Hand-over note after visiting a group of off-road dealers.

They sell lift kits for side-by-sides and quads, and want a gear drop box for each wheel. The driven axle enters at the top from behind, and the wheel runs on a shaft 4 in (101.6 mm) straight below it. The vehicle stands higher, and 30 in tyres can replace 26 in ones without losing pull.

- 4,800 boxes a year, in kits of four. One box suits all corners.
- The wheel turns the same way as the axle. Pull at the ground is at least that of the old tyres, with at most a tenth of road speed lost.
- Axle: 280 N m lasting, both ways, up to 1,000 rpm.
- Wheel: 5 kN upward, 35 mm outside the box's outer face, and 4 kN sideways, in or out.
- It must survive a loaded tyre spinning on dry ground.
- Apart from the wheel's shaft, all of it lies within 170 mm of the wheel axis, to clear a 14 in wheel, and within 120 mm along that axis.
- Mass: aim for 10 kg, as it is unsprung.
- Mud, fording with the box under water, 100 °C inside.
- Axle stub: spline ANSI B92.1 24/48, 26 teeth, thread M18 x 1.5. It must come out with the box on the vehicle.
- Wheel hub: spline ANSI B92.1 24/48, 35 teeth, castle nut M30 x 2 with split pin.
- Steel backing plate with four M12 bolts. From the wheel axis, seen from the wheel, x right and y up: (56, 119), (−56, 119), (45, −56), (−54, −52). The rest of the plate can be cut to suit.
- The brake caliper bracket needs a flat seat round the last of these bolts, 87.5 mm from the plate.
- Dealers replace bearings and seals themselves.
- Factory cost up to €600 a box. Tooling up to €40,000 in all, since vehicle models change quickly.

---

**What a spinning tyre asks of the gears**

The lasting load is given, but the peak is not. A 30 in tyre has a radius of 0.381 m. With 5 kN on it and a grip of 0.9, it slips at 5,000 × 0.381 × 0.9 = 1,715 N m. The tyres grow by 30/26 = 1.154, so the box must gear down by at least that much. Of 17/18, 17/19 and 17/20 teeth, only the last is enough, at 1.176. Road speed is then 1.154/1.176 = 98% of standard. The peak at the axle is 1,715/1.176 = 1,460 N m, and I design for 1,500 N m.

**Three gears, with the middle one to the side**

Two gears alone would turn the wheel backward, so an idler is needed. Set in line, three gears would share 101.6 mm. At module 4 that allows about 12, 12 and 14 teeth. The input gear would then work at a radius of 24.4 mm with 61 kN on its teeth, and its root would leave no proper shoulder beside a 40 mm journal.

I move the idler sideways to (57.2, 55.6). Input and idler can then have 17 teeth each. The input works at 36.7 mm, and the tooth force falls to 1,500/0.0367 = 41 kN. The price is a housing 184 mm wide. The tips of the input and output gears stay 101.6 − 40.6 − 47.2 = 13.8 mm apart.

**Strong teeth from one hob**

A single module 4, 14.5° hob cuts all three gears. Unshifted, it would undercut any gear of fewer than about 32 teeth. Shifts of 0.65, 0.75 and 0.8 avoid that and thicken the roots, and the teeth work at 26°. Backlash is 0.38 mm at each mesh.

The gears are 16MnCr5, carburised to 60 HRC. Flanks stay as hobbed, which saves grinding but costs some smoothness. I estimate 1,490 MPa at the idler's roots at the peak, still to be tested.

**Bearings in both halves**

At the peak, the force along the line of action is 41/cos 26° = 45.6 kN, or 22.8 kN on each input bearing. The idler is pushed by both meshes. In the worse direction these add to 84 kN, or 42 kN a bearing. As the same box serves both sides of the vehicle, that direction is forward drive on one side. The idler therefore gets cylindrical roller bearings, 25 x 52 x 18. Ball bearings of 40 x 80 x 18 are rated at only about 19 kN static, so the input gets cylindrical roller bearings too, NJ208, of that same size but rated at about 53 kN. They are open, and whether the gears throw them enough oil is to be tested.

The wheel load acts 55 mm outside the main bearing, and the tail bearing sits 63 mm inside it. The main bearing takes 5 × (55 + 63)/63 = 9.4 kN from the wheel and up to 17.6 kN from the gear, 27 kN in all. In a hard sideways slide it takes about 34 kN, even without drive. A double row angular contact bearing of 40 x 80 mm is rated at no more than that, before the thrust itself is counted. I therefore use a cylindrical roller bearing NUP2208, 40 x 80 x 23, rated at about 75 kN static, whose flanges hold the shaft both ways. A third NJ208 supports the tail.

**Holding the wheel**

The output shaft is 42CrMo4, induction hardened. Its thickest part, the 47.5 mm gear spline, lies between two 40 mm journals. The wheel spline ends in a 34.6 mm neck, over which the hob runs out. The neck flares up to the seal journal, and the castle nut draws the hub onto that flare. At 1,765 N m the neck sees 217 MPa in torsion.

Outward thrust goes from the spline's shoulder through a 12 mm spacer to the main bearing, which sits between a lid shoulder and a circlip, with its loose flange ring against the spacer. Without the spacer, the circlip groove would break into the gear pocket, and the bearing would sit farther from the wheel. Inward thrust relies on the bearing's press fit. If that slips, the spline meets the tail bearing's flanged ring after 0.3 mm.

**Reaching the axle nut on the vehicle**

The stub enters a broached bore in the input gear. A sleeve nut reaches 27 mm into the gear's nose to find its thread. A 55 mm hole in the lid lets a socket onto the 36 mm hexagon, and a 6 mm cap closes it.

**Two halves from plate**

Iron would weigh 2.7 times as much as aluminium for the same shape, so the housing is 6061-T6. Die casting would suit 4,800 a year, but two dies of this size would overrun €40,000. I mill both halves from plate. The pocket's hollow corners have radii of 44.5 mm or more, so a large cutter can clear them.

The M12 bolts have 1 mm of play in their holes, so two dowels line up the paired bearing bores. Four bolt heads sit in recesses open to the edge, and a 12 mm step forms the caliper seat.

Bearing seats are 0.07% tight. Aluminium outgrows steel by about 11.6 millionths per degree, so the grip lasts to about 80 °C. Retaining compound holds the rings beyond that.

**Oil in, water out**

There is no vent to let water in. Closed at 20 °C and heated to 100 °C, the air gains 80/293 of an atmosphere, about 0.28 bar; the seals bear 0.5 bar. Three 40 x 55 x 7 double-lip nitrile seals serve the two ends of the input gear and the output shaft. The split has a 0.5 mm fibre gasket, tacked on with dressing. Oil stands near the output axis, and the output gear carries it up. Level and drain plugs are in the back, so the backing plate needs a hole for each.

**Making the rest**

- Gears: turned and hobbed, with the two bores broached. Journals and the output gear's shoulders are ground, which needs grinding stock.
- Shaft: turned, hobbed, cross drilled, hardened, ground and blackened.
- Spacer: from tube, hardened and ground on both faces.
- Axle nut: from C45 hexagon bar, zinc plated.
- Cap: turned from 6061 bar.
- Gaskets: cut on steel-rule dies, with webs of 3 mm or more.
- Bought: bearings, seals, circlip, dowels, plugs, bolts, screws and washers.

**Order of assembly**

1. Warm both halves to 120 °C and drop in the bearings, the idler's and the input's without their inner rings. Fit plugs, dowels and circlip.
2. Press the shaft through spacer and main bearing from inside the lid, with a tube in the seal hole to back the bearing's inner ring, which could otherwise slide out toward the wheel. Then fit the lid's seals.
3. Press the inner rings onto the idler and the input gear. Lay in the output gear, the idler and the input gear, then fit the rear seal.
4. Fit gasket and lid, and tighten two lid bolts to 81 N m.
5. On the vehicle: mounting bolts, axle nut, cap, hub, oil.

For repair, the lid draws straight off. Notches beside the bearing seats admit a puller and lead oil to the seals.

**Check against the brief**

The model doesn't yet have the changes called for below before release: it still has the gears and the idler bearings described above, solid outer corners, a 5 mm pin hole, and no slots for a puller behind the inner rings.

- Drop 101.6 mm, same direction of turning, one box for all corners: met.
- Pull and speed: met, ratio 1.176, 2% of speed lost.
- Lasting 280 N m at up to 1,000 rpm: 7.9 kN on each idler bearing, against about 34 kN static. Their dynamic rating is about the same, which gives (34/7.9)^(10/3) = 130 million turns, or 2,200 h at 1,000 rpm; the buyer must say if that is enough. Running life to be tested.
- Spinning tyre: missed on paper. The input bearings have a static safety of 53/22.8 = 2.3, but the idler's have only 0.8, and the tooth flanks are at or past their estimated limit. I expect shorter life rather than breakage; to be tested. Before release, the idler needs larger roller bearings, and more teeth so that it stands clear of the input's 80 mm ones; all three gears need wider faces. These are to be sized within the 170 mm reach and the 11 mm of length left.
- Wheel load and side thrust: met on paper for the radial load on the bearings. Outward thrust at the tread tilts the wheel and adds 4 × 381/63 = 24.2 kN to the 9.4 kN on the main bearing. That makes 33.6 kN, against a static rating of about 75 kN. The tail bearing takes 24.2 + 4.4 = 28.6 kN, against about 53 kN. The grip left for driving adds up to 7.8 and 12.5 kN from the gear, so each takes about 41 kN. The shaft's neck bends under 4 × 381 + 5 × 18 = 1,614 N m, or 397 MPa; its fatigue is to be worked out. The main bearing's flanges are still to be checked for the 4 kN of thrust, as is the press fit for inward thrust.
- Reach from the wheel axis: met, 156 mm of 170.
- Length along it: met, 109 mm of 120, from the input gear's tail to the cap.
- Mass: missed, about 13 kg, and the larger gears and idler bearings, and the housing round them, will add to it. Solid outer corners save milling but cost weight. They must be hollowed before release, once the idler is sized, but 3 kg is nearly half the housing: how much over 10 kg will the buyer take?
- Mud, fording and 100 °C: to be tested, including the fibre gasket in hot oil.
- Axle stub, plate bolts, caliper seat: met, with a 26-tooth 24/48 bore and M18 x 1.5 nut, holes at the four given points, and a seat at 48 + 0.5 + 51 − 12 = 87.5 mm.
- Wheel hub: the spline comes from a 25° hob and is slightly thin, so its fit is to be tested. The flare offers only about 120 mm² of contact, so the kit's hub must be hard there. The pin hole is 5 mm, but M30 castle nuts usually take a 6.3 mm pin: enlarge it, unless the kit's pin is smaller.
- Repair by dealers: to be tested, since the bearings need heat and a puller. The inner rings on the idler and on the input gear's lid side are smaller than the shoulders behind them, so a puller finds no edge there and heat alone must free them. Those shoulders need slots for its claws, cut on into the gears' faces, as they stand only 1 to 3 mm proud of the teeth. The output gear lies loose once the lid is off, and the input gear can go in backward; its larger shoulder marks the lid side.
- Cost and tooling: not costed. Milled halves spare the dies but raise the cost of each box; a shared gear hob, unground flanks and one box for all corners serve both. Quotes must settle the €600 and the €40,000 before release.

design.py (build123d, millimetres) builds the pieces and their assembly, and ends with product, the parts list, where each made piece names the folder of its shop programs. Its other words: bodies: what moves as one, the first standing still; joins: how the copies of a body hold; joints: a tree, each at 0 in the pose drawn; after: joints that move first; flexible: thin and springy; stops: copies that meet at the end of a range; loops: pins that close a linkage; couples: gears, screws, belts and cables; order: each copy with the way it comes from, and how far; show: about six seconds of the product at work; stands: false if it is held, hung or bolted down; mounted: what a wall, door or bench holds; comes_out: pulls right out; along: threaded on before the wire is fixed; beside: lies by the product; part_of: the larger machine; yearly: how many are made in a year; spec: the ratings, loads, sizes and flows of such a product.

FILE: design.py
"""Each piece is built with its axis along Z, which points to the wheel. Seen from there, X runs toward the idler and Y up."""
from math import acos, atan2, cos, degrees, dist, pi, radians, sin, tan

from build123d import *


# Gear train: it bears 280 N m at the input for good, and 1500 N m for the moment before a loaded 30 in tyre slips
DROP = 101.6
MODULE, PRESSURE_ANGLE = 4, 14.5
INPUT_TEETH, IDLER_TEETH, OUTPUT_TEETH = 17, 17, 20
INPUT_SHIFT, IDLER_SHIFT, OUTPUT_SHIFT = 0.65, 0.75, 0.8
FULLER = 0.35  # over the basic tooth thickness, from a long-addendum hob; the flanks stay as hobbed, with no gear grinder at hand
BACKLASH = 0.35  # at each mesh, set by the centre distance
TOOTH_EDGE = 0.6  # chamfer at the ends of the tips
INPUT_FACE, IDLER_FACE, OUTPUT_FACE = 28, 26, 27.5
GEAR_MID = -7  # from the split face of the case
GEAR_BACK = -14  # from that middle to the back of all three gears' teeth
HUB_WIDTH = 30  # over the shoulders
INPUT_HUB_D, IDLER_HUB_D, OUTPUT_HUB_D = 56, 37, 55
INPUT_BACK_HUB_D = 50  # the larger shoulder goes toward the lid
END_FLOAT = 0.3  # at each shoulder
EDGE, ROOT = 1, 0.8  # chamfer on turned corners, and radius at the foot of a shoulder
INPUT_NOSE = 48.5  # from the middle of the gear
SEAL_LEAD = (1.6, 3)  # deep, long: DIN 3760's lead-in on both ends of the input gear
NUT_BORE, NUT_MOUTH, NUT_SEAT_ANGLE = 32, 35, 30  # the axle nut seats in the mouth's cone
NUT_BORE_DEPTH, STUB_BORE_DEPTH = 32, 14  # room for the axle nut and for the CV stub's neck
IDLER_CENTRE = (8, 13, 10)  # centre hole: pilot, mouth, depth

# Hobbed splines: module, teeth, shift
SPLINE_ANGLE = 25
WHEEL_SPLINE, WHEEL_SPLINE_D = (1, 35, 1.1), 38.1  # so shifted, it has the flanks of ANSI B92.1 24/48, 30 deg, 35 teeth, for the wheel hub
GEAR_SPLINE = (1.25, 36, 0)
# Broached splines: module, teeth, pressure angle, minor and major diameter, play across a tooth as hardened
GEAR_BORE = (*GEAR_SPLINE[:2], SPLINE_ANGLE, 43, 47.9, 0.2)
AXLE_BORE = (25.4 / 24, 26, 30, 26.5, 29.4, 0.07)  # ANSI B92.1 24/48, fillet root, side fit, for the vehicle's CV stub

# Output shaft, from the shoulder of its gear spline. The castle nut draws the wheel hub onto the flare, and the seal runs just behind it
WHEEL_SPLINE_END, SHAFT_TIP = 105, 140
NECK_D, NECK_AT, FLARE_R = 34.6, 60, 21  # the flare starts at the spline's root, so that the hob runs out over it
THREAD_D, THREAD_PITCH = 30, 2  # ISO metric fine M30 x 2, for the castle nut
THREAD_RELIEF_D, THREAD_RELIEF = 27, 4  # with a full radius at its floor
PIN_HOLE_D, PIN_HOLE_MOUTH, PIN_HOLE_BACK, PIN_HOLE_ANGLE = 5, 7, 7, 20  # for the nut's split pin
SHAFT_CENTRE = (3, 7, 7)
GEAR_SPACER, SPACER_EDGE = (40.1, 52, 12), 0.4  # bore, outside, width: it keeps the output gear off the circlip, and the main bearing near the wheel

# Recessed axle nut
NUT_THREAD, NUT_PITCH = 18, 1.5  # ISO metric fine M18 x 1.5, for the CV stub
NUT_FLATS, NUT_HEAD, NUT_CONE_D, NUT_SLEEVE_D, NUT_SLEEVE = 36, 8, 35.6, 30, 28

# Bearings and seals: bore, outside, width, and for bearings the inner ring's raceway and flange
LARGE = (40, 80, 18, 49.5, 54)  # NJ208, for the input gear and the output shaft's tail
MAIN = (40, 80, 23, 49.5, 54)  # NUP2208, flanged on both sides
ROLLER = (25, 52, 18, 31.5, 34.7)  # NJ2205
SEAL = (40, 55, 7)  # DIN 3760 AS
DIMPLES, DIMPLE_PCD, DIMPLE_D, DIMPLE_DEPTH = 20, 51, 1.5, 0.4  # in a seal's back
RING_CORNER, RACE_FLANGE = 1.1, 3
INNER_SEAL_SUNK = 13
SEAT_TIGHT = 0.0007  # of the diameter, for aluminium: the outer rings are shrunk in and gripped up to 80 C, and retaining compound holds them beyond
DOWEL_TIGHT, SHAFT_TIGHT, SLIP = 0.02, 0.012, 0.03  # on the diameter: dowels, m5 journals, sliding fits
SEAL_FIT, SEAL_OVERSIZE = 0.02, 0.25  # an H8 bore, and the seal's rubber jacket as sold
LARGE_RELIEF_D, ROLLER_RELIEF_D, RELIEF_DEPTH = 70, 44, 1  # a seat's floor touches the outer ring only
NOTCH_D, NOTCH_OUT, NOTCH_DEPTH = 10, 4, 3  # two past each seat lead oil to the seal behind it and take a puller's claws
NOTCH_ANGLES = (120, 45, 90)  # input, output, idler: clear of where the teeth load each bearing
CIRCLIP_T, CIRCLIP_BACK, CIRCLIP_LUG, CIRCLIP_EYE, CIRCLIP_GAP = 2.5, 7, 8.5, 3, 16  # DIN 472 80 x 2.5, behind the main bearing
GROOVE_D, GROOVE_WIDTH, CIRCLIP_PLAY = 83.5, 2.65, 0.05  # DIN 472

# Housing: it has no vent, so that it can wade; warm, it holds 0.3 bar, and the seals bear 0.5
CASE_T, LID_T = 48, 51
GASKET_T = 0.5
CASE_POCKET = 23
LID_POCKET = 7.5
TOP, BOTTOM, LEFT, RIGHT = 155, -78, -69, 115
CROWN_X, SHOULDER_Y = 21.5, 132
OUTLINE = [  # x, y, corner radius
    (LEFT, BOTTOM, 20), (46, BOTTOM, 8), (RIGHT, -11, 15), (RIGHT, 90, 8),
    (-LEFT, SHOULDER_Y, 20), (CROWN_X, TOP, 10), (-CROWN_X, TOP, 10), (LEFT, SHOULDER_Y, 10)]
INPUT_ROOM, IDLER_ROOM, OUTPUT_ROOM, SUMP_R = 44.5, 51.5, 57.5, 150  # radii of the gear pocket
WAIST_X, WAIST_R, CUSP_R = -42, 30, 11
FACE_CHAMFER, RIM_CHAMFER, RECESS_CHAMFER = 2.5, 0.8, 1.5
BOLT_HOLE_D, TOP_BOLT_X, TOP_BOLT_Y, CALIPER_X = 13, 56, 119, -54
MOUNT_HOLES = [(TOP_BOLT_X, TOP_BOLT_Y), (-TOP_BOLT_X, TOP_BOLT_Y), (45, -56), (CALIPER_X, -52)]
LID_BOLTS = [(98.5, -4.5), (CALIPER_X, 56)]
RECESS_R, RECESS_DEPTH, RECESS_FILLET, RECESS_RUN = 17.5, 9.5, 4, 25
RECESSES = [(MOUNT_HOLES[0], 57), (MOUNT_HOLES[1], 123), (MOUNT_HOLES[2], -90), (LID_BOLTS[0], -25)]  # hole, way out
STEP_X, STEP_TOP, STEP_FOOT, STEP_R, STEP_DEPTH = CALIPER_X + RECESS_R, 76, -66, 12, 12  # seat of the caliper bracket
MAIN_BOSS_R = 48  # the step goes round the main bearing
DOWEL_D, DOWEL_LENGTH, DOWEL_OUT, DOWEL_HOLE = 8, 20, 8.5, 12  # ISO 2338
DOWELS = [(91, -21), (-57, 80)]
PLUGS, PLUG_LENGTH = [(10, -49), (72, 8)], 10  # drain and oil level, DIN 906, reached through holes in the backing plate
CAP_PCD = 70
CAP_D, CAP_T, CAP_HOLE_D, CAP_SINK_D = 88, 6, 6.6, 13.6
BOLT_LENGTH, CAP_SCREW_LENGTH = 65, 16
WASHER = (13, 24, 2.5)  # ISO 7089; it spreads a lid bolt's load on the aluminium

# Tapped holes: thread, pitch, and the tapped and drilled depths
BOLT_TAP = (12, 1.75, 30, 36)
PLUG_TAP = (12, 1.5, 14, CASE_T - CASE_POCKET + 1)
CAP_TAP = (6, 1, 13, 17)

OPEN = 121  # how far the lid is drawn off


def polar(r, angle, about=(0, 0)):
    return about[0] + r * cos(angle), about[1] + r * sin(angle)


def heading(a, b):
    return atan2(b[1] - a[1], b[0] - a[0])


def meet(a, ra, b, rb):
    """The point ra from a and rb from b, to the right of the line from a to b."""
    d = dist(a, b)
    return polar(ra, heading(a, b) - acos((ra**2 + d**2 - rb**2) / (2 * ra * d)), a)


def involute(angle):
    return tan(angle) - angle


def from_idler(teeth, shift):
    """The centre distance at which a gear meshes with the idler, with backlash."""
    teeth, shift, a = teeth + IDLER_TEETH, shift + IDLER_SHIFT, radians(PRESSURE_ANGLE)
    working = a
    for _ in range(6):
        working -= (involute(working) - involute(a) - (2 * tan(a) * shift + (2 * FULLER + BACKLASH) / MODULE) / teeth) / tan(working) ** 2
    return MODULE * teeth / 2 * cos(a) / cos(working)


OUTPUT, INPUT = (0, 0), (0, DROP)
IDLER = meet(OUTPUT, from_idler(OUTPUT_TEETH, OUTPUT_SHIFT), INPUT, from_idler(INPUT_TEETH, INPUT_SHIFT))
CAP_SCREWS = [polar(CAP_PCD / 2, radians(90 + 120 * k)) for k in range(3)]  # about the input axis
BEARING_GAP = HUB_WIDTH / 2 + END_FLOAT  # middle of the gears to a bearing
CASE_BEARINGS, LID_BEARINGS = BEARING_GAP - GEAR_MID, BEARING_GAP + GEAR_MID - GASKET_T  # split face to a bearing
MAIN_SUNK = LID_BEARINGS + GEAR_SPACER[2]
GROOVE_START = MAIN_SUNK - CIRCLIP_T - CIRCLIP_PLAY
INPUT_TAIL = CASE_T + GEAR_MID + SEAL_LEAD[1]  # its lead-in stands clear of the seal's dust lip
IDLER_END = HUB_WIDTH / 2 + ROLLER[2]
GEAR_SPLINE_LENGTH = HUB_WIDTH + END_FLOAT
SHAFT_TAIL = GEAR_SPLINE_LENGTH + LARGE[2]
MAIN_END = GEAR_SPACER[2] + MAIN[2]  # beyond it the shaft is a sliding fit, so that the bearing doesn't score the seal's land
INPUT_RACE_END = HUB_WIDTH / 2 + LARGE[2]  # likewise at both ends of the input gear
PRESS_JOURNAL, SLIP_JOURNAL, IDLER_STUB = LARGE[0] + SHAFT_TIGHT, LARGE[0] - SLIP, ROLLER[0] + SHAFT_TIGHT
DOWEL_PRESS, DOWEL_SLIP, DOWEL_MOUTH = DOWEL_D - DOWEL_TIGHT, DOWEL_D + SLIP, DOWEL_D + EDGE
LARGE_SEAT, SMALL_SEAT = (round(size[1] * (1 - SEAT_TIGHT), 3) for size in (LARGE, ROLLER))
SEAL_BORE = SEAL[1] + SEAL_FIT
# Bearing seats: axis, diameter, depth from the split face, relief, seal bore (0 if blind)
CASE_SEATS = [(INPUT, LARGE_SEAT, CASE_BEARINGS + LARGE[2], LARGE_RELIEF_D, SEAL_BORE),
              (OUTPUT, LARGE_SEAT, CASE_BEARINGS + LARGE[2], LARGE_RELIEF_D, 0),
              (IDLER, SMALL_SEAT, CASE_BEARINGS + ROLLER[2], ROLLER_RELIEF_D, 0)]
LID_SEATS = [(INPUT, LARGE_SEAT, LID_BEARINGS + LARGE[2], LARGE_RELIEF_D, SEAL_BORE),
             (OUTPUT, LARGE_SEAT, MAIN_SUNK + MAIN[2], LARGE_RELIEF_D, SEAL_BORE),
             (IDLER, SMALL_SEAT, LID_BEARINGS + ROLLER[2], ROLLER_RELIEF_D, 0)]
OVER = Rot(X=180)


# Features
def turned(profile):
    """A profile of (radius, z), revolved about Z."""
    with BuildPart(mode=Mode.PRIVATE) as body:
        with BuildSketch(Plane.XZ):
            Polygon(*profile, align=None)
        revolve(axis=Axis.Z)
    return body.part


def ring(bore, outside, width):
    return turned([(bore / 2, 0), (outside / 2, 0), (outside / 2, width), (bore / 2, width)])


def hole_cut(d, depth, mouth=0, angle=90):
    """A drilled hole from Z = 0 down, with its countersink and the drill's point."""
    sink = [(mouth / 2, 0), (d / 2, (d - mouth) / 2 / tan(radians(angle / 2)))] if mouth else [(d / 2, 0)]
    return turned([(0, 0), *sink, (d / 2, -depth), (0, -depth - d / 2 * tan(radians(20)))])


def tapped_cut(d, pitch, thread, depth):
    """The thread at its major diameter, and the tap drill beyond it."""
    thread = turned([(0, 0), (d / 2 + pitch / 2, 0), (d / 2, -pitch / 2), (d / 2, -thread), (0, -thread)])
    return thread + hole_cut(round(d - pitch, 1), depth)


def centre_cut(pilot, mouth, depth):
    return hole_cut(pilot, depth, mouth, 60)


def tip_d(module, teeth, shift=0):
    return module * (teeth + 2 + 2 * shift)


def half_tooth(r, module, teeth, shift, angle, fuller):
    """Half the angle that an involute tooth takes up at radius r."""
    a = radians(angle)
    roll = acos(min(1, module * teeth / 2 * cos(a) / r))
    return (pi / 2 + 2 * shift * tan(a) + fuller / module) / teeth + involute(a) - involute(roll)


def tooth_gap(module, teeth, shift, angle=PRESSURE_ANGLE, fuller=FULLER):
    """One gap of a hobbed wheel, on +X."""  # without the radius that the hob leaves at the root
    tip = tip_d(module, teeth, shift) / 2
    radii = [tip + module * k for k in (-2.25, -1.9, -1.5, -1, -0.5, 0.05)]
    flank = [polar(r, pi / teeth - half_tooth(r, module, teeth, shift, angle, fuller)) for r in radii]
    with BuildSketch(mode=Mode.PRIVATE) as gap:
        with BuildLine():
            left, right = Spline(*flank), Spline(*[(x, -y) for x, y in flank])
            Line(left @ 0, right @ 0)
            Polyline(left @ 1, (tip + module, 0), right @ 1)
        make_face()
    return gap.face()


def spline_bore(module, teeth, angle, minor, major, play):
    """The corners of a broached bore, with room for a shaft's tooth on +X."""
    flank = [(d / 2, half_tooth(d / 2, module, teeth, 0, angle, play)) for d in (minor, module * teeth, major)]
    groove = [(r, -a) for r, a in flank] + flank[::-1]
    return [polar(r, a + 2 * pi * k / teeth) for k in range(teeth) for r, a in groove]


def notches(axis, d, angle):
    return [polar((d - NOTCH_D) / 2 + NOTCH_OUT, radians(angle + turn), axis) for turn in (0, 180)]


def seat_cuts(seats, pocket, thickness, way):
    """Bearing seats with their lead-ins, reliefs, notches and seal bores. way is 1 if the half lies above Z = 0, else -1."""
    cuts = []
    for (axis, d, depth, relief, seal), angle in zip(seats, NOTCH_ANGLES):
        floor = depth + RELIEF_DEPTH
        seat = [(d / 2 + RIM_CHAMFER, pocket), (d / 2, pocket + RIM_CHAMFER), (d / 2, depth), (relief / 2, depth), (relief / 2, floor)]
        if seal:
            seat += [(seal / 2, floor), (seal / 2, thickness - RIM_CHAMFER), (seal / 2 + RIM_CHAMFER, thickness)]
        cuts.append(Pos(axis) * solid_of([(r, way * z) for r, z in seat]))
        notch = solid_of([(NOTCH_D / 2, way * z) for z in (pocket, depth + NOTCH_DEPTH)])
        cuts += [Pos(p) * notch for p in notches(axis, d, angle)]
    return cuts


# Outlines of the housing
def housing_outline():
    with BuildSketch(mode=Mode.PRIVATE) as housing:
        Polygon(*[corner[:2] for corner in OUTLINE], align=None)
        for x, y, r in OUTLINE:
            fillet(housing.vertices().sort_by_distance((x, y))[0], r)
    return housing.face()


def pocket_outline():
    """A lobe round each gear, and a sweep from output to idler that makes the sump."""
    sump = meet(IDLER, SUMP_R - IDLER_ROOM, OUTPUT, SUMP_R - OUTPUT_ROOM)
    low, high = (polar(SUMP_R, heading(sump, axis), sump) for axis in (OUTPUT, IDLER))
    cusp = meet(IDLER, IDLER_ROOM + CUSP_R, INPUT, INPUT_ROOM + CUSP_R)
    upper, lower = (polar(CUSP_R, heading(cusp, axis), cusp) for axis in (INPUT, IDLER))
    neck = polar(INPUT_ROOM, -acos(WAIST_X / INPUT_ROOM), INPUT)
    waist = polar(OUTPUT_ROOM, acos(WAIST_X / OUTPUT_ROOM))
    with BuildSketch(mode=Mode.PRIVATE) as pocket:
        with BuildLine():
            ThreePointArc(upper, polar(INPUT_ROOM, pi / 2, INPUT), neck)
            Line(neck, waist)
            ThreePointArc(waist, polar(OUTPUT_ROOM, pi), low)
            RadiusArc(low, high, -SUMP_R)
            ThreePointArc(high, polar(IDLER_ROOM, 0, IDLER), lower)
            RadiusArc(lower, upper, CUSP_R)
        make_face()
        fillet([pocket.vertices().sort_by_distance(corner)[0] for corner in (neck, waist)], WAIST_R)
    return pocket.face()


def recess_outlines():
    """Room for four bolt heads, each open to the edge."""
    with BuildSketch(mode=Mode.PRIVATE) as recess:
        SlotCenterPoint((RECESS_RUN / 2, 0), (0, 0), 2 * RECESS_R)
    return [Location(hole, way) * recess.face() for hole, way in RECESSES]


def step_outline():
    left, low = LEFT - RECESS_RUN, BOTTOM - RECESS_RUN
    with BuildSketch(mode=Mode.PRIVATE) as step:
        Polygon((left, low), (STEP_X + STEP_FOOT - low, low), (STEP_X, STEP_FOOT), (STEP_X, STEP_TOP), (left, STEP_TOP), align=None)
        Circle(MAIN_BOSS_R, mode=Mode.SUBTRACT)
        fillet(step.vertices().filter_by_position(Axis.X, STEP_X - 1, STEP_X + 1), STEP_R)
    return step.face()


def seat_depth(x):
    """How far below the lid's face a bolt's head sits."""
    return STEP_DEPTH if x == CALIPER_X else RECESS_DEPTH


def recess_cut(outline, depth):
    """A recess from Z = 0 down, with its floor radius and the chamfer round its mouth."""
    with BuildPart(mode=Mode.PRIVATE) as recess:
        extrude(outline, depth, dir=(0, 0, -1))
        fillet(recess.edges().group_by(Axis.Z)[0], RECESS_FILLET)
        extrude(Pos(Z=-RECESS_CHAMFER) * outline, RECESS_CHAMFER, dir=(0, 0, 1), taper=-45)
    return recess.part


# Turned profiles, from the wheel's end inward
def gear_rim(hub_d, tip, face, back_hub_d=0):
    sides = ((hub_d, GEAR_BACK + face), (back_hub_d or hub_d, -GEAR_BACK))
    front, back = ([(d / 2, HUB_WIDTH / 2), (d / 2, z), (tip / 2 - TOOTH_EDGE, z), (tip / 2, z - TOOTH_EDGE)] for d, z in sides)
    return front + flipped(back)


def journal(d, end, shoulder, lead=(EDGE / 2, EDGE)):
    return [(d / 2 - lead[0], end), (d / 2, end - lead[1]), (d / 2, shoulder)]


def counterbore(end, depth, mouth):
    """Room in an end of the input gear, with a cone that leads into the spline."""
    r, minor = NUT_BORE / 2, AXLE_BORE[3] / 2 - EDGE / 2
    return [(mouth / 2, end), (r, end - (mouth / 2 - r) / tan(radians(NUT_SEAT_ANGLE))), (r, end - depth), (minor, end - depth - r + minor)]


def flipped(profile):
    return [(r, -z) for r, z in reversed(profile)]


def solid_of(profile, root=0):
    """A profile filled to the axis, with a radius in each square inside corner."""
    feet = [b for a, b, c in zip(profile, profile[1:], profile[2:]) if (b[0] - a[0]) * (c[1] - b[1]) > (b[1] - a[1]) * (c[0] - b[0])
            and b[1] in (a[1], c[1])]
    with BuildPart(mode=Mode.PRIVATE) as body:
        with BuildSketch(Plane.XZ) as section:
            Polygon((0, profile[0][1]), *profile, (0, profile[-1][1]), align=None)
            if root:
                fillet([section.vertices().sort_by_distance(foot)[0] for foot in feet], root)
        revolve(axis=Axis.Z)
    return body.part


INPUT_SEAT = [(PRESS_JOURNAL / 2, INPUT_RACE_END), (PRESS_JOURNAL / 2, HUB_WIDTH / 2)]  # for a pressed race
INPUT_PROFILE = [  # the lid and its rollers slide off the race on the nose
    *journal(SLIP_JOURNAL, INPUT_NOSE, INPUT_RACE_END + EDGE, SEAL_LEAD), *INPUT_SEAT,
    *gear_rim(INPUT_HUB_D, tip_d(MODULE, INPUT_TEETH, INPUT_SHIFT), INPUT_FACE, INPUT_BACK_HUB_D),
    *flipped([*journal(SLIP_JOURNAL, INPUT_TAIL, INPUT_RACE_END + EDGE, SEAL_LEAD), *INPUT_SEAT])]
NUT_ROOM = counterbore(INPUT_NOSE, NUT_BORE_DEPTH, NUT_MOUTH)
STUB_ROOM = flipped(counterbore(INPUT_TAIL, STUB_BORE_DEPTH, NUT_BORE + EDGE))  # the CV joint's shoulder bears on the tail's end
IDLER_PROFILE = [
    *journal(IDLER_STUB, IDLER_END, HUB_WIDTH / 2),
    *gear_rim(IDLER_HUB_D, tip_d(MODULE, IDLER_TEETH, IDLER_SHIFT), IDLER_FACE),
    *flipped(journal(IDLER_STUB, IDLER_END, HUB_WIDTH / 2))]
OUTPUT_PROFILE = gear_rim(OUTPUT_HUB_D, tip_d(MODULE, OUTPUT_TEETH, OUTPUT_SHIFT), OUTPUT_FACE)
OUTPUT_BORE, OUTPUT_MOUTH = GEAR_BORE[3] - EDGE / 2, tip_d(*GEAR_SPLINE) + EDGE  # the mouth leads the shaft in
WHEEL_R, GEAR_R, LEAD = WHEEL_SPLINE_D / 2, tip_d(*GEAR_SPLINE) / 2, 2 * EDGE

SHAFT_PROFILE = [  # the gear spline's ends trap the shaft: outward against the gear spacer, inward against the tail race's flange
    (THREAD_D / 2 - LEAD, SHAFT_TIP), (THREAD_D / 2, SHAFT_TIP - LEAD), (THREAD_D / 2, WHEEL_SPLINE_END),
    (WHEEL_R - LEAD, WHEEL_SPLINE_END), (WHEEL_R, WHEEL_SPLINE_END - LEAD), (WHEEL_R, NECK_AT),
    (SLIP_JOURNAL / 2, NECK_AT - LEAD), (SLIP_JOURNAL / 2, MAIN_END + EDGE), (PRESS_JOURNAL / 2, MAIN_END), (PRESS_JOURNAL / 2, 0),
    (GEAR_R, 0), (GEAR_R, EDGE - GEAR_SPLINE_LENGTH), (GEAR_R - EDGE, -GEAR_SPLINE_LENGTH),
    *flipped(journal(SLIP_JOURNAL, SHAFT_TAIL, GEAR_SPLINE_LENGTH))]
NUT_CORNER = NUT_FLATS / 2 / cos(pi / 6) + EDGE / 2
NUT_PROFILE = [
    (NUT_FLATS / 2 - EDGE / 2, NUT_HEAD), (NUT_CORNER, NUT_HEAD - LEAD), (NUT_CORNER, 0), (NUT_CONE_D / 2, 0),
    *flipped(journal(NUT_SLEEVE_D, NUT_SLEEVE, (NUT_CONE_D - NUT_SLEEVE_D) / 2 / tan(radians(NUT_SEAT_ANGLE))))]

# Made pieces
def make_case():
    with BuildPart() as case:
        extrude(housing_outline(), CASE_T, dir=(0, 0, -1))
        chamfer(case.edges().filter_by(Plane.XY), RIM_CHAMFER)
        extrude(pocket_outline(), CASE_POCKET, dir=(0, 0, -1), mode=Mode.SUBTRACT)
        add(seat_cuts(CASE_SEATS, CASE_POCKET, CASE_T, -1), mode=Mode.SUBTRACT)
        with Locations(*MOUNT_HOLES, *[Pos(*p, -CASE_T) * OVER for p in MOUNT_HOLES]):
            CounterSinkHole(BOLT_HOLE_D / 2, BOLT_HOLE_D / 2 + RIM_CHAMFER, CASE_T, 90)
        with Locations(*LID_BOLTS):
            add(tapped_cut(*BOLT_TAP), mode=Mode.SUBTRACT)
        with Locations(*DOWELS):
            add(hole_cut(DOWEL_PRESS, DOWEL_HOLE + 1, DOWEL_MOUTH), mode=Mode.SUBTRACT)
        with Locations(*[Pos(*p, -CASE_T) * OVER for p in PLUGS]):
            add(tapped_cut(*PLUG_TAP), mode=Mode.SUBTRACT)
    return case.part


def make_lid():
    with BuildPart() as lid:
        extrude(housing_outline(), LID_T, dir=(0, 0, 1))
        chamfer(lid.edges().group_by(Axis.Z)[-1], FACE_CHAMFER)
        chamfer(lid.edges().group_by(Axis.Z)[0], RIM_CHAMFER)
        extrude(pocket_outline(), LID_POCKET, dir=(0, 0, 1), mode=Mode.SUBTRACT)
        add(seat_cuts(LID_SEATS, LID_POCKET, LID_T, 1), mode=Mode.SUBTRACT)
        with Locations((*OUTPUT, GROOVE_START + GROOVE_WIDTH / 2)):
            Cylinder(GROOVE_D / 2, GROOVE_WIDTH, mode=Mode.SUBTRACT)
        with Locations(*[Pos(p) * OVER for p in DOWELS]):
            add(hole_cut(DOWEL_SLIP, DOWEL_HOLE + 1, DOWEL_MOUTH), mode=Mode.SUBTRACT)
        with Locations((0, 0, LID_T)):
            add([recess_cut(outline, RECESS_DEPTH) for outline in recess_outlines()], mode=Mode.SUBTRACT)
            add(recess_cut(step_outline(), STEP_DEPTH), mode=Mode.SUBTRACT)
            with Locations(*[(x, y, -seat_depth(x)) for x, y in MOUNT_HOLES + LID_BOLTS]):
                CounterSinkHole(BOLT_HOLE_D / 2, BOLT_HOLE_D / 2 + RIM_CHAMFER, LID_T, 90)
            with Locations(INPUT), Locations(*CAP_SCREWS):
                add(tapped_cut(*CAP_TAP), mode=Mode.SUBTRACT)
    return lid.part


def make_input_gear():
    with BuildPart() as gear:
        add(solid_of(INPUT_PROFILE, ROOT))
        add([solid_of(NUT_ROOM), solid_of(STUB_ROOM)], mode=Mode.SUBTRACT)
        with BuildSketch():
            Polygon(*spline_bore(*AXLE_BORE), align=None)
        extrude(amount=INPUT_NOSE, both=True, mode=Mode.SUBTRACT)
        with BuildSketch(Plane.XY.offset(-INPUT_FACE)), PolarLocations(0, INPUT_TEETH, 180 / INPUT_TEETH):
            add(tooth_gap(MODULE, INPUT_TEETH, INPUT_SHIFT))
        extrude(amount=2 * INPUT_FACE, mode=Mode.SUBTRACT)
    return gear.part


def make_idler_gear():
    with BuildPart() as gear:
        add(solid_of(IDLER_PROFILE, ROOT))
        with Locations(Pos(Z=IDLER_END), Pos(Z=-IDLER_END) * OVER):
            add(centre_cut(*IDLER_CENTRE), mode=Mode.SUBTRACT)
        with BuildSketch(Plane.XY.offset(-IDLER_FACE)), PolarLocations(0, IDLER_TEETH, 180 / IDLER_TEETH):
            add(tooth_gap(MODULE, IDLER_TEETH, IDLER_SHIFT))
        extrude(amount=2 * IDLER_FACE, mode=Mode.SUBTRACT)
    return gear.part


def make_output_gear():
    with BuildPart() as gear:
        add(solid_of(OUTPUT_PROFILE, ROOT))
        with Locations(Pos(Z=HUB_WIDTH / 2), Pos(Z=-HUB_WIDTH / 2) * OVER):
            CounterSinkHole(OUTPUT_BORE / 2, OUTPUT_MOUTH / 2, HUB_WIDTH, 90)
        with BuildSketch(Plane.XY.offset(-HUB_WIDTH)):
            Polygon(*spline_bore(*GEAR_BORE), align=None)
        extrude(amount=2 * HUB_WIDTH, mode=Mode.SUBTRACT)
        with BuildSketch(Plane.XY.offset(-OUTPUT_FACE)), PolarLocations(0, OUTPUT_TEETH, 180 / OUTPUT_TEETH):
            add(tooth_gap(MODULE, OUTPUT_TEETH, OUTPUT_SHIFT))
        extrude(amount=2 * OUTPUT_FACE, mode=Mode.SUBTRACT)
    return gear.part


def make_output_shaft():
    with BuildPart() as shaft:
        add(solid_of(SHAFT_PROFILE, ROOT))
        with BuildSketch(Plane.XZ), Locations((0, WHEEL_SPLINE_END + THREAD_RELIEF / 2)):
            SlotCenterPoint((WHEEL_R, 0), ((THREAD_RELIEF_D + THREAD_RELIEF) / 2, 0), THREAD_RELIEF)
        revolve(axis=Axis.Z, mode=Mode.SUBTRACT)
        with Locations((0, 0, NECK_AT)):
            Torus(NECK_D / 2 + FLARE_R, FLARE_R, mode=Mode.SUBTRACT)
        with Locations(Pos(Z=SHAFT_TIP), Pos(Z=-SHAFT_TAIL) * OVER):
            add(centre_cut(*SHAFT_CENTRE), mode=Mode.SUBTRACT)
        with Locations((0, 0, SHAFT_TIP - PIN_HOLE_BACK)), PolarLocations(THREAD_D / 2, 2, PIN_HOLE_ANGLE), Locations(Rot(Y=90)):
            CounterSinkHole(PIN_HOLE_D / 2, PIN_HOLE_MOUTH / 2, THREAD_D / 2, 90)
        for (module, teeth, shift), start, end in ((WHEEL_SPLINE, NECK_AT, WHEEL_SPLINE_END), (GEAR_SPLINE, -GEAR_SPLINE_LENGTH, 0)):
            with BuildSketch(Plane.XY.offset(start)), PolarLocations(0, teeth, 180 / teeth):
                add(tooth_gap(module, teeth, shift, SPLINE_ANGLE, 0))
            extrude(amount=end - start, mode=Mode.SUBTRACT)
    return shaft.part


def make_gear_spacer():
    with BuildPart() as spacer:
        add(ring(*GEAR_SPACER))
        for rank, size in ((0, EDGE), (-1, SPACER_EDGE)):
            chamfer(spacer.edges().filter_by(GeomType.CIRCLE).group_by(SortBy.RADIUS)[rank], size)
    return spacer.part


def make_axle_nut():
    with BuildPart() as nut:
        add(solid_of(NUT_PROFILE))
        with BuildSketch():
            RegularPolygon(NUT_FLATS / 2, 6, major_radius=False)
        extrude(amount=NUT_SLEEVE, both=True, mode=Mode.INTERSECT)
        with Locations(Pos(Z=NUT_HEAD), Pos(Z=-NUT_SLEEVE) * OVER):
            CounterSinkHole(NUT_THREAD / 2, (NUT_THREAD + NUT_PITCH) / 2, NUT_SLEEVE, 90)
    return nut.part


def make_housing_gasket():
    with BuildPart() as gasket:
        with BuildSketch():
            add(housing_outline())
            offset(amount=-RIM_CHAMFER)
            add(pocket_outline(), mode=Mode.SUBTRACT)
            with Locations(*MOUNT_HOLES, *LID_BOLTS):
                Circle(BOLT_HOLE_D / 2, mode=Mode.SUBTRACT)
            with Locations(*DOWELS):
                Circle(DOWEL_D / 2 + 0.2, mode=Mode.SUBTRACT)
        extrude(amount=GASKET_T)
    return gasket.part


def make_cap():
    with BuildPart() as cap:
        Cylinder(CAP_D / 2, CAP_T, align=(Align.CENTER, Align.CENTER, Align.MIN))
        chamfer(cap.edges().sort_by(Axis.Z)[-1], EDGE)
        with Locations(*[(x, y, CAP_T) for x, y in CAP_SCREWS]):
            CounterSinkHole(CAP_HOLE_D / 2, CAP_SINK_D / 2, CAP_T, 90)
    return cap.part


def make_cap_gasket():
    with BuildPart() as gasket:
        with BuildSketch():
            Circle(CAP_D / 2)
            Circle(SEAL[1] / 2 + RIM_CHAMFER, mode=Mode.SUBTRACT)
            with Locations(*CAP_SCREWS):
                Circle(CAP_HOLE_D / 2, mode=Mode.SUBTRACT)
        extrude(amount=GASKET_T)
    return gasket.part


# Bought parts
def make_roller_bearing(size):
    """The outer ring with its rollers."""
    r, width, rollers, cage = size[1] / 2, size[2], size[3] / 2 + SLIP, size[4] / 2 + 2
    return turned([(rollers, RACE_FLANGE), (cage, RACE_FLANGE), (cage, 0), (r, 0), (r, width), (cage, width),
                   (cage, width - RACE_FLANGE), (rollers, width - RACE_FLANGE)])


def make_roller_race(size, far_flange=False):
    """The inner ring, with a flange at Z = 0 and, if wanted, one at the far end."""
    bore, width, race, flange = size[0] / 2, size[2], size[3] / 2, size[4] / 2
    near = [(bore, RING_CORNER), (bore + RING_CORNER, 0), (flange - 0.6, 0), (flange, 0.6), (flange, RACE_FLANGE), (race, RACE_FLANGE)]
    far = [(race, width - 1), (race - 0.6, width), (bore + 0.6, width), (bore, width - 0.6)]
    if far_flange:
        far = [(r, width - z) for r, z in reversed(near)]
    return turned([*near, *far])


def make_shaft_seal():
    """Its back is at Z = 0, and its open side faces the oil below."""
    lip, r, width = SEAL[0] / 2, (SEAL[1] + SEAL_OVERSIZE) / 2, SEAL[2]
    with BuildPart() as seal:
        add(turned([(lip, -1), (lip + 2, -1), (lip + 3, 0), (r, 0), (r, -width), (r - 2, -width), (r - 2, -2.5), (lip + 3, -2.5),
                    (lip + 3, 1 - width), (lip + 1, 1 - width), (lip - 0.2, 2 - width), (lip + 1, -2.5), (lip, -1.6)]))
        with PolarLocations(DIMPLE_PCD / 2, DIMPLES):
            Hole(DIMPLE_D / 2, DIMPLE_DEPTH)
    return seal.part


def make_circlip():
    r = GROOVE_D / 2
    with BuildPart() as circlip:
        with BuildSketch():
            Circle(r)
            with Locations((CIRCLIP_BACK / 4, 0)):
                Circle(r - 0.75 * CIRCLIP_BACK, mode=Mode.SUBTRACT)
            with Locations((r, 0)):
                Rectangle(2 * CIRCLIP_LUG, CIRCLIP_GAP + 2 * CIRCLIP_LUG)
                Rectangle(2 * CIRCLIP_LUG, CIRCLIP_GAP, mode=Mode.SUBTRACT)
            Circle(r, mode=Mode.INTERSECT)
            with Locations(*[(r - 0.7 * CIRCLIP_LUG, side * (CIRCLIP_GAP + CIRCLIP_LUG) / 2) for side in (1, -1)]):
                Circle(CIRCLIP_EYE / 2, mode=Mode.SUBTRACT)
        extrude(amount=CIRCLIP_T)
    return circlip.part


def make_dowel():
    with BuildPart() as dowel:
        Cylinder(DOWEL_D / 2, DOWEL_LENGTH, align=(Align.CENTER, Align.CENTER, Align.MIN))
        chamfer(dowel.edges().filter_by(GeomType.CIRCLE), DOWEL_D / 10)
    return dowel.part


def socket_screw(profile, key, depth):
    with BuildPart() as screw:
        add(solid_of(profile))
        with BuildSketch(Plane.XY.offset(profile[0][1])):
            RegularPolygon(key / 2, 6, major_radius=False)
        extrude(amount=-depth, mode=Mode.SUBTRACT)
    return screw.part


def make_oil_plug():
    return socket_screw([(PLUG_TAP[0] / 2, 0), (PLUG_TAP[0] / 2, -PLUG_LENGTH)], key=6, depth=5)


def make_lid_bolt():
    d = BOLT_TAP[0]
    return socket_screw([(0.75 * d - 1, d), (0.75 * d, d - 1), (0.75 * d, 0), (d / 2, 0), (d / 2, -BOLT_LENGTH)], key=10, depth=6)


def make_cap_screw():
    d = CAP_TAP[0]
    return socket_screw([(1.12 * d, 0), (d / 2, -0.62 * d), (d / 2, -CAP_SCREW_LENGTH)], key=4, depth=2.5)


# Places
SPLIT = Plane((0, 0, -BOTTOM), x_dir=(0, -1, 0), z_dir=(-1, 0, 0)).location
LID_Z = GASKET_T + OPEN


def at(point, z=0, turn=0):
    return SPLIT * Location((*point, z), turn)


def meshed(axis, teeth):
    """The turn that puts a gear's gap on a tooth of the idler."""
    line = degrees(heading(IDLER, axis))
    return (line + 180 + (180 + (line - IDLER_TURN) * IDLER_TEETH) / teeth) % (360 / teeth)


IDLER_TURN = 4
INPUT_TURN, OUTPUT_TURN = meshed(INPUT, INPUT_TEETH), meshed(OUTPUT, OUTPUT_TEETH)

if __name__ == "__main__":
    large_bearing, large_race, seal = make_roller_bearing(LARGE), make_roller_race(LARGE), make_shaft_seal()
    roller_bearing, roller_race, dowel, plug = make_roller_bearing(ROLLER), make_roller_race(ROLLER), make_dowel(), make_oil_plug()
    lid_bolt, washer, cap_screw = make_lid_bolt(), ring(*WASHER), make_cap_screw()
    shaft, main, tail = at(OUTPUT, LID_Z + LID_BEARINGS, OUTPUT_TURN), at(OUTPUT, LID_Z + MAIN_SUNK), at(OUTPUT, -CASE_BEARINGS) * OVER
    assembly = Compound(children=[
        SPLIT * make_case(),  # Case-1
        at(OUTPUT, LID_Z) * make_lid(),  # Lid-1
        at(OUTPUT, LID_Z - GASKET_T) * make_housing_gasket(),  # Housing gasket-1
        at(INPUT, GEAR_MID, INPUT_TURN) * make_input_gear(),  # Input gear-1
        at(IDLER, GEAR_MID, IDLER_TURN) * make_idler_gear(),  # Idler gear-1
        at(OUTPUT, GEAR_MID, OUTPUT_TURN) * make_output_gear(),  # Output gear-1
        shaft * make_output_shaft(),  # Output shaft-1
        shaft * make_gear_spacer(),  # Gear spacer-1
        main * Pos(Z=-CIRCLIP_T) * make_circlip(),  # Circlip-1
        main * make_roller_race(MAIN, far_flange=True),  # Main bearing inner ring-1
        main * make_roller_bearing(MAIN),  # Main bearing outer ring-1
        tail * large_bearing,  # Large roller bearing-1
        at(INPUT, -CASE_BEARINGS) * OVER * large_bearing,  # Large roller bearing-2
        at(INPUT, LID_Z + LID_BEARINGS) * large_bearing,  # Large roller bearing-3
        tail * large_race,  # Large roller race-1
        at(INPUT, GEAR_MID - HUB_WIDTH / 2) * OVER * large_race,  # Large roller race-2
        at(INPUT, GEAR_MID + HUB_WIDTH / 2) * large_race,  # Large roller race-3
        at(IDLER, -CASE_BEARINGS) * OVER * roller_bearing,  # Roller bearing-1
        at(IDLER, LID_Z + LID_BEARINGS) * roller_bearing,  # Roller bearing-2
        at(IDLER, GEAR_MID - HUB_WIDTH / 2) * OVER * roller_race,  # Roller race-1
        at(IDLER, GEAR_MID + HUB_WIDTH / 2) * roller_race,  # Roller race-2
        at(INPUT, -CASE_T) * OVER * seal,  # Shaft seal-1
        at(INPUT, LID_Z + LID_T - INNER_SEAL_SUNK) * seal,  # Shaft seal-2
        at(OUTPUT, LID_Z + LID_T) * seal,  # Output seal-1
        *[at(p, DOWEL_OUT - DOWEL_LENGTH) * dowel for p in DOWELS],  # Dowel
        *[at(p, -CASE_T) * OVER * plug for p in PLUGS],  # Oil plug
        Pos(75, 150, 0) * make_cap_gasket(),  # Cap gasket-1
        Pos(75, 150, GASKET_T) * make_cap(),  # Cap-1
        Pos(6, 160, NUT_HEAD) * OVER * make_axle_nut(),  # Axle nut-1
        *[Pos(x, 95, BOLT_TAP[0]) * OVER * lid_bolt for x in (15, 37)],  # Lid bolt
        *[Pos(x, 122, 0) * washer for x in (-4, 22)],  # Lid washer
        *[Pos(x, 90, 0) * OVER * cap_screw for x in (60, 77, 94)],  # Cap screw
    ])

OUTBOARD, INBOARD, UP = [-1, 0, 0], [1, 0, 0], [0, 0, 1]
ALUMINIUM = {"material": "aluminium 6061-T6", "finish": "aluminium"}
GEAR_STEEL = {"material": "case-hardening steel 16MnCr5", "finish": "steel"}
SHAFT_STEEL = {"material": "alloy steel 42CrMo4", "finish": "blackened steel"}
GASKET_SHEET = {"material": "card", "finish": "grey card"}
BEARING_STEEL = {"material": "bearing steel 100Cr6", "finish": "steel"}
LIP_SEAL = {"bought": "double-lip shaft seal DIN 3760 AS 40 x 55 x 7 NBR", "material": "rubber NBR", "finish": "black rubber"}
# The tight seats take up the bearings' extra clearance
MAIN_BEARING = {"bought": "cylindrical roller bearing NUP2208 C3, 40 x 80 x 23", **BEARING_STEEL}
LARGE_BEARING = {"bought": "cylindrical roller bearing NJ208 C3, 40 x 80 x 18", **BEARING_STEEL}
# These lie aside only while the box is open. In use the lid bolts, on their washers, clamp the lid to the case at 81 N m, the axle nut
# holds the CV stub in the input gear, and the cap's screws clamp it and its gasket over the access bore; all are set with thread locker
LAID_ASIDE = ["Lid bolt-1", "Lid bolt-2", "Lid washer-1", "Lid washer-2", "Axle nut-1", "Cap screw-1", "Cap screw-2", "Cap screw-3", "Cap gasket-1", "Cap-1"]


def spot(point, z=0):
    return list(at(point, z).position)


def shaft_joint(name, on, axis, z=0):
    return {"name": name, "type": "hinge", "on": on, "moves": name, "at": spot(axis, z), "axis": INBOARD}


product = {
    "name": "Portal gear drop box",
    "yearly": 4800,  # 1200 kits of four
    "part_of": "side-by-side vehicle",

    "pieces": {
        "Case": {"folder": "case", **ALUMINIUM},
        "Lid": {"folder": "lid", **ALUMINIUM},
        "Cap": {"folder": "cap", **ALUMINIUM},
        "Input gear": {"folder": "input_gear", **GEAR_STEEL},
        "Idler gear": {"folder": "idler_gear", **GEAR_STEEL},
        "Output gear": {"folder": "output_gear", **GEAR_STEEL},
        "Output shaft": {"folder": "output_shaft", **SHAFT_STEEL},
        "Gear spacer": {"folder": "gear_spacer", **SHAFT_STEEL, "finish": "steel"},
        "Axle nut": {"folder": "axle_nut", "material": "steel C45", "finish": "zinc steel"},
        "Housing gasket": {"folder": "housing_gasket", **GASKET_SHEET},
        "Cap gasket": {"folder": "cap_gasket", **GASKET_SHEET},
        "Main bearing inner ring": {**MAIN_BEARING, "grams": 140},
        "Main bearing outer ring": {**MAIN_BEARING, "grams": 350},
        "Large roller bearing": {**LARGE_BEARING, "grams": 280},
        "Large roller race": {**LARGE_BEARING, "grams": 100},
        "Roller bearing": {"bought": "cylindrical roller bearing NJ2205 C3, outer ring with rollers", **BEARING_STEEL, "grams": 125},
        "Roller race": {"bought": "cylindrical roller bearing NJ2205 C3, inner ring", **BEARING_STEEL, "grams": 45},
        "Circlip": {"bought": "internal circlip DIN 472 80 x 2.5", "material": "spring steel", "finish": "blackened steel", "flexible": True},
        "Shaft seal": LIP_SEAL,
        "Output seal": LIP_SEAL,
        "Dowel": {"bought": "ISO2338 8x20"},
        "Oil plug": {"bought": "socket plug DIN 906 M12 x 1.5", "material": "steel C45", "finish": "zinc steel",
                     "threads": [{"male": True, "d": PLUG_TAP[0], "pitch": PLUG_TAP[1], "from": [0, 0, 0], "to": [0, 0, -PLUG_LENGTH]}]},
        "Lid bolt": {"bought": "ISO4762 M12x65", "finish": "zinc steel"},
        "Lid washer": {"bought": "ISO7089 M12", "finish": "zinc steel"},
        "Cap screw": {"bought": "ISO10642 M6x16", "finish": "zinc steel"},
    },
    "bodies": {  # with the box shut, large race 1 turns with the output shaft
        "case": ["Case-1"],
        "lid": ["Lid-1", "Housing gasket-1", "Main bearing outer ring-1", "Circlip-1", "Large roller bearing-3",
                "Roller bearing-2", "Shaft seal-2", "Output seal-1"],
        "input": ["Input gear-1", "Large roller race-2", "Large roller race-3"],
        "idler": ["Idler gear-1", "Roller race-1", "Roller race-2"],
        "output": ["Output gear-1"],
        "wheel": ["Output shaft-1", "Gear spacer-1", "Main bearing inner ring-1"],
    },
    "joins": [
        *[[c, "Case-1", "press"] for c in ("Large roller bearing-1", "Large roller bearing-2", "Roller bearing-1", "Shaft seal-1", "Dowel-1", "Dowel-2")],
        *[[c, "Lid-1", "press"] for c in ("Large roller bearing-3", "Main bearing outer ring-1", "Roller bearing-2", "Shaft seal-2", "Output seal-1")],
        *[[c, "Idler gear-1", "press"] for c in ("Roller race-1", "Roller race-2")],
        *[[c, "Input gear-1", "press"] for c in ("Large roller race-2", "Large roller race-3")],
        ["Main bearing inner ring-1", "Output shaft-1", "press"],
        ["Circlip-1", "Lid-1", "snap"],
        ["Housing gasket-1", "Lid-1", "glue"],  # tacked on with gasket dressing; in use the dowels locate it and the bolts clamp it
    ],
    "joints": [
        # Opened for service only. The shafts and dowels guide the end of the way, and the bolts hold it shut
        {"name": "close", "type": "slide", "on": "case", "moves": "lid", "at": spot(OUTPUT, LID_Z), "axis": INBOARD, "range": [0, OPEN], "comes_out": True},
        {**shaft_joint("input", "case", INPUT), "after": {"close": OPEN}},
        shaft_joint("idler", "case", IDLER),
        shaft_joint("output", "case", OUTPUT),  # it rides on the output shaft, and lies loose while the lid is off
        shaft_joint("wheel", "lid", OUTPUT, LID_Z),
    ],
    "stops": [{"joint": "close", "at": OPEN, "between": ["Housing gasket-1", "Case-1"]}],
    "couples": [
        {"follows": "idler", "drive": "input", "ratio": -INPUT_TEETH / IDLER_TEETH, "between": ["Idler gear-1", "Input gear-1"]},
        {"follows": "output", "drive": "idler", "ratio": -IDLER_TEETH / OUTPUT_TEETH, "between": ["Output gear-1", "Idler gear-1"]},
    ],
    "loops": [
        {"between": ["output", "wheel"], "type": "slot", "at": spot(polar(GEAR_R - 1, radians(OUTPUT_TURN)), GEAR_MID + OPEN),
         "axis": [0, -cos(radians(OUTPUT_TURN)), sin(radians(OUTPUT_TURN))], "along": INBOARD}],
    "stands": False,
    "mounted": ["Case-1"],  # on the backing plate, by the vehicle kit's four bolts through both halves
    "beside": LAID_ASIDE,
    "spec": {
        "work": [{"drive": "input", "by": "motor", "out": "wheel", "travel": 360 * INPUT_TEETH / OUTPUT_TEETH}],  # the engine, through the CV axle
        "loads": [{"joint": "input", "newton_metres": 1500},
                  {"on": "Output shaft-1", "newtons": 5000, "way": UP, "at": spot(OUTPUT, LID_Z + LID_T + 35)}],
        "mates": [["Output shaft-1", "M30x2"], ["Axle nut-1", "M18x1.5"]],
    },
    "order": [
        {"put": ["Case-1"]},
        {"put": ["Large roller bearing-1", "Large roller race-1"], "from": OUTBOARD, "travel": 50},
        {"put": ["Large roller bearing-2"], "from": OUTBOARD, "travel": 50},
        {"put": ["Roller bearing-1", "Dowel-1", "Dowel-2"], "from": OUTBOARD, "travel": 50},
        {"put": ["Oil plug-1", "Oil plug-2"], "from": INBOARD, "travel": 20},
        {"put": ["Output gear-1"], "from": OUTBOARD, "travel": 50},
        {"group": "idler", "steps": [
            {"put": ["Idler gear-1"]},
            {"put": ["Roller race-1"], "from": INBOARD, "travel": 25},
            {"put": ["Roller race-2"], "from": OUTBOARD, "travel": 25}]},
        {"put": ["@idler"], "from": OUTBOARD, "travel": 60},
        {"group": "input", "steps": [
            {"put": ["Input gear-1"]},
            {"put": ["Large roller race-2"], "from": INBOARD, "travel": 40},
            {"put": ["Large roller race-3"], "from": OUTBOARD, "travel": 40}]},
        {"put": ["@input"], "from": OUTBOARD, "travel": 90},
        {"put": ["Shaft seal-1"], "from": INBOARD, "travel": 20},
        {"group": "lid", "steps": [
            {"put": ["Lid-1"]},
            {"put": ["Large roller bearing-3"], "from": INBOARD, "travel": 40},
            {"put": ["Main bearing outer ring-1", "Main bearing inner ring-1"], "from": INBOARD, "travel": 50},
            {"put": ["Circlip-1", "Roller bearing-2"], "from": INBOARD, "travel": 40},
            {"put": ["Gear spacer-1"], "from": INBOARD, "travel": 30},
            {"put": ["Output shaft-1"], "from": INBOARD, "travel": 160},
            {"put": ["Shaft seal-2", "Output seal-1"], "from": OUTBOARD, "travel": 110},
            {"put": ["Housing gasket-1"], "from": INBOARD, "travel": 60}]},
        {"put": ["@lid"], "from": OUTBOARD, "travel": 30},
        {"put": LAID_ASIDE[:-1], "from": UP, "travel": 80},
        {"put": ["Cap-1"], "from": UP, "travel": 80},
    ],
    "show": [
        {"move": {"input": 240}, "seconds": 2.5, "steady": True},
        {"move": {"close": OPEN}, "seconds": 1.5},
        {"move": {"input": 720}, "seconds": 2.5, "steady": True},
    ],
}
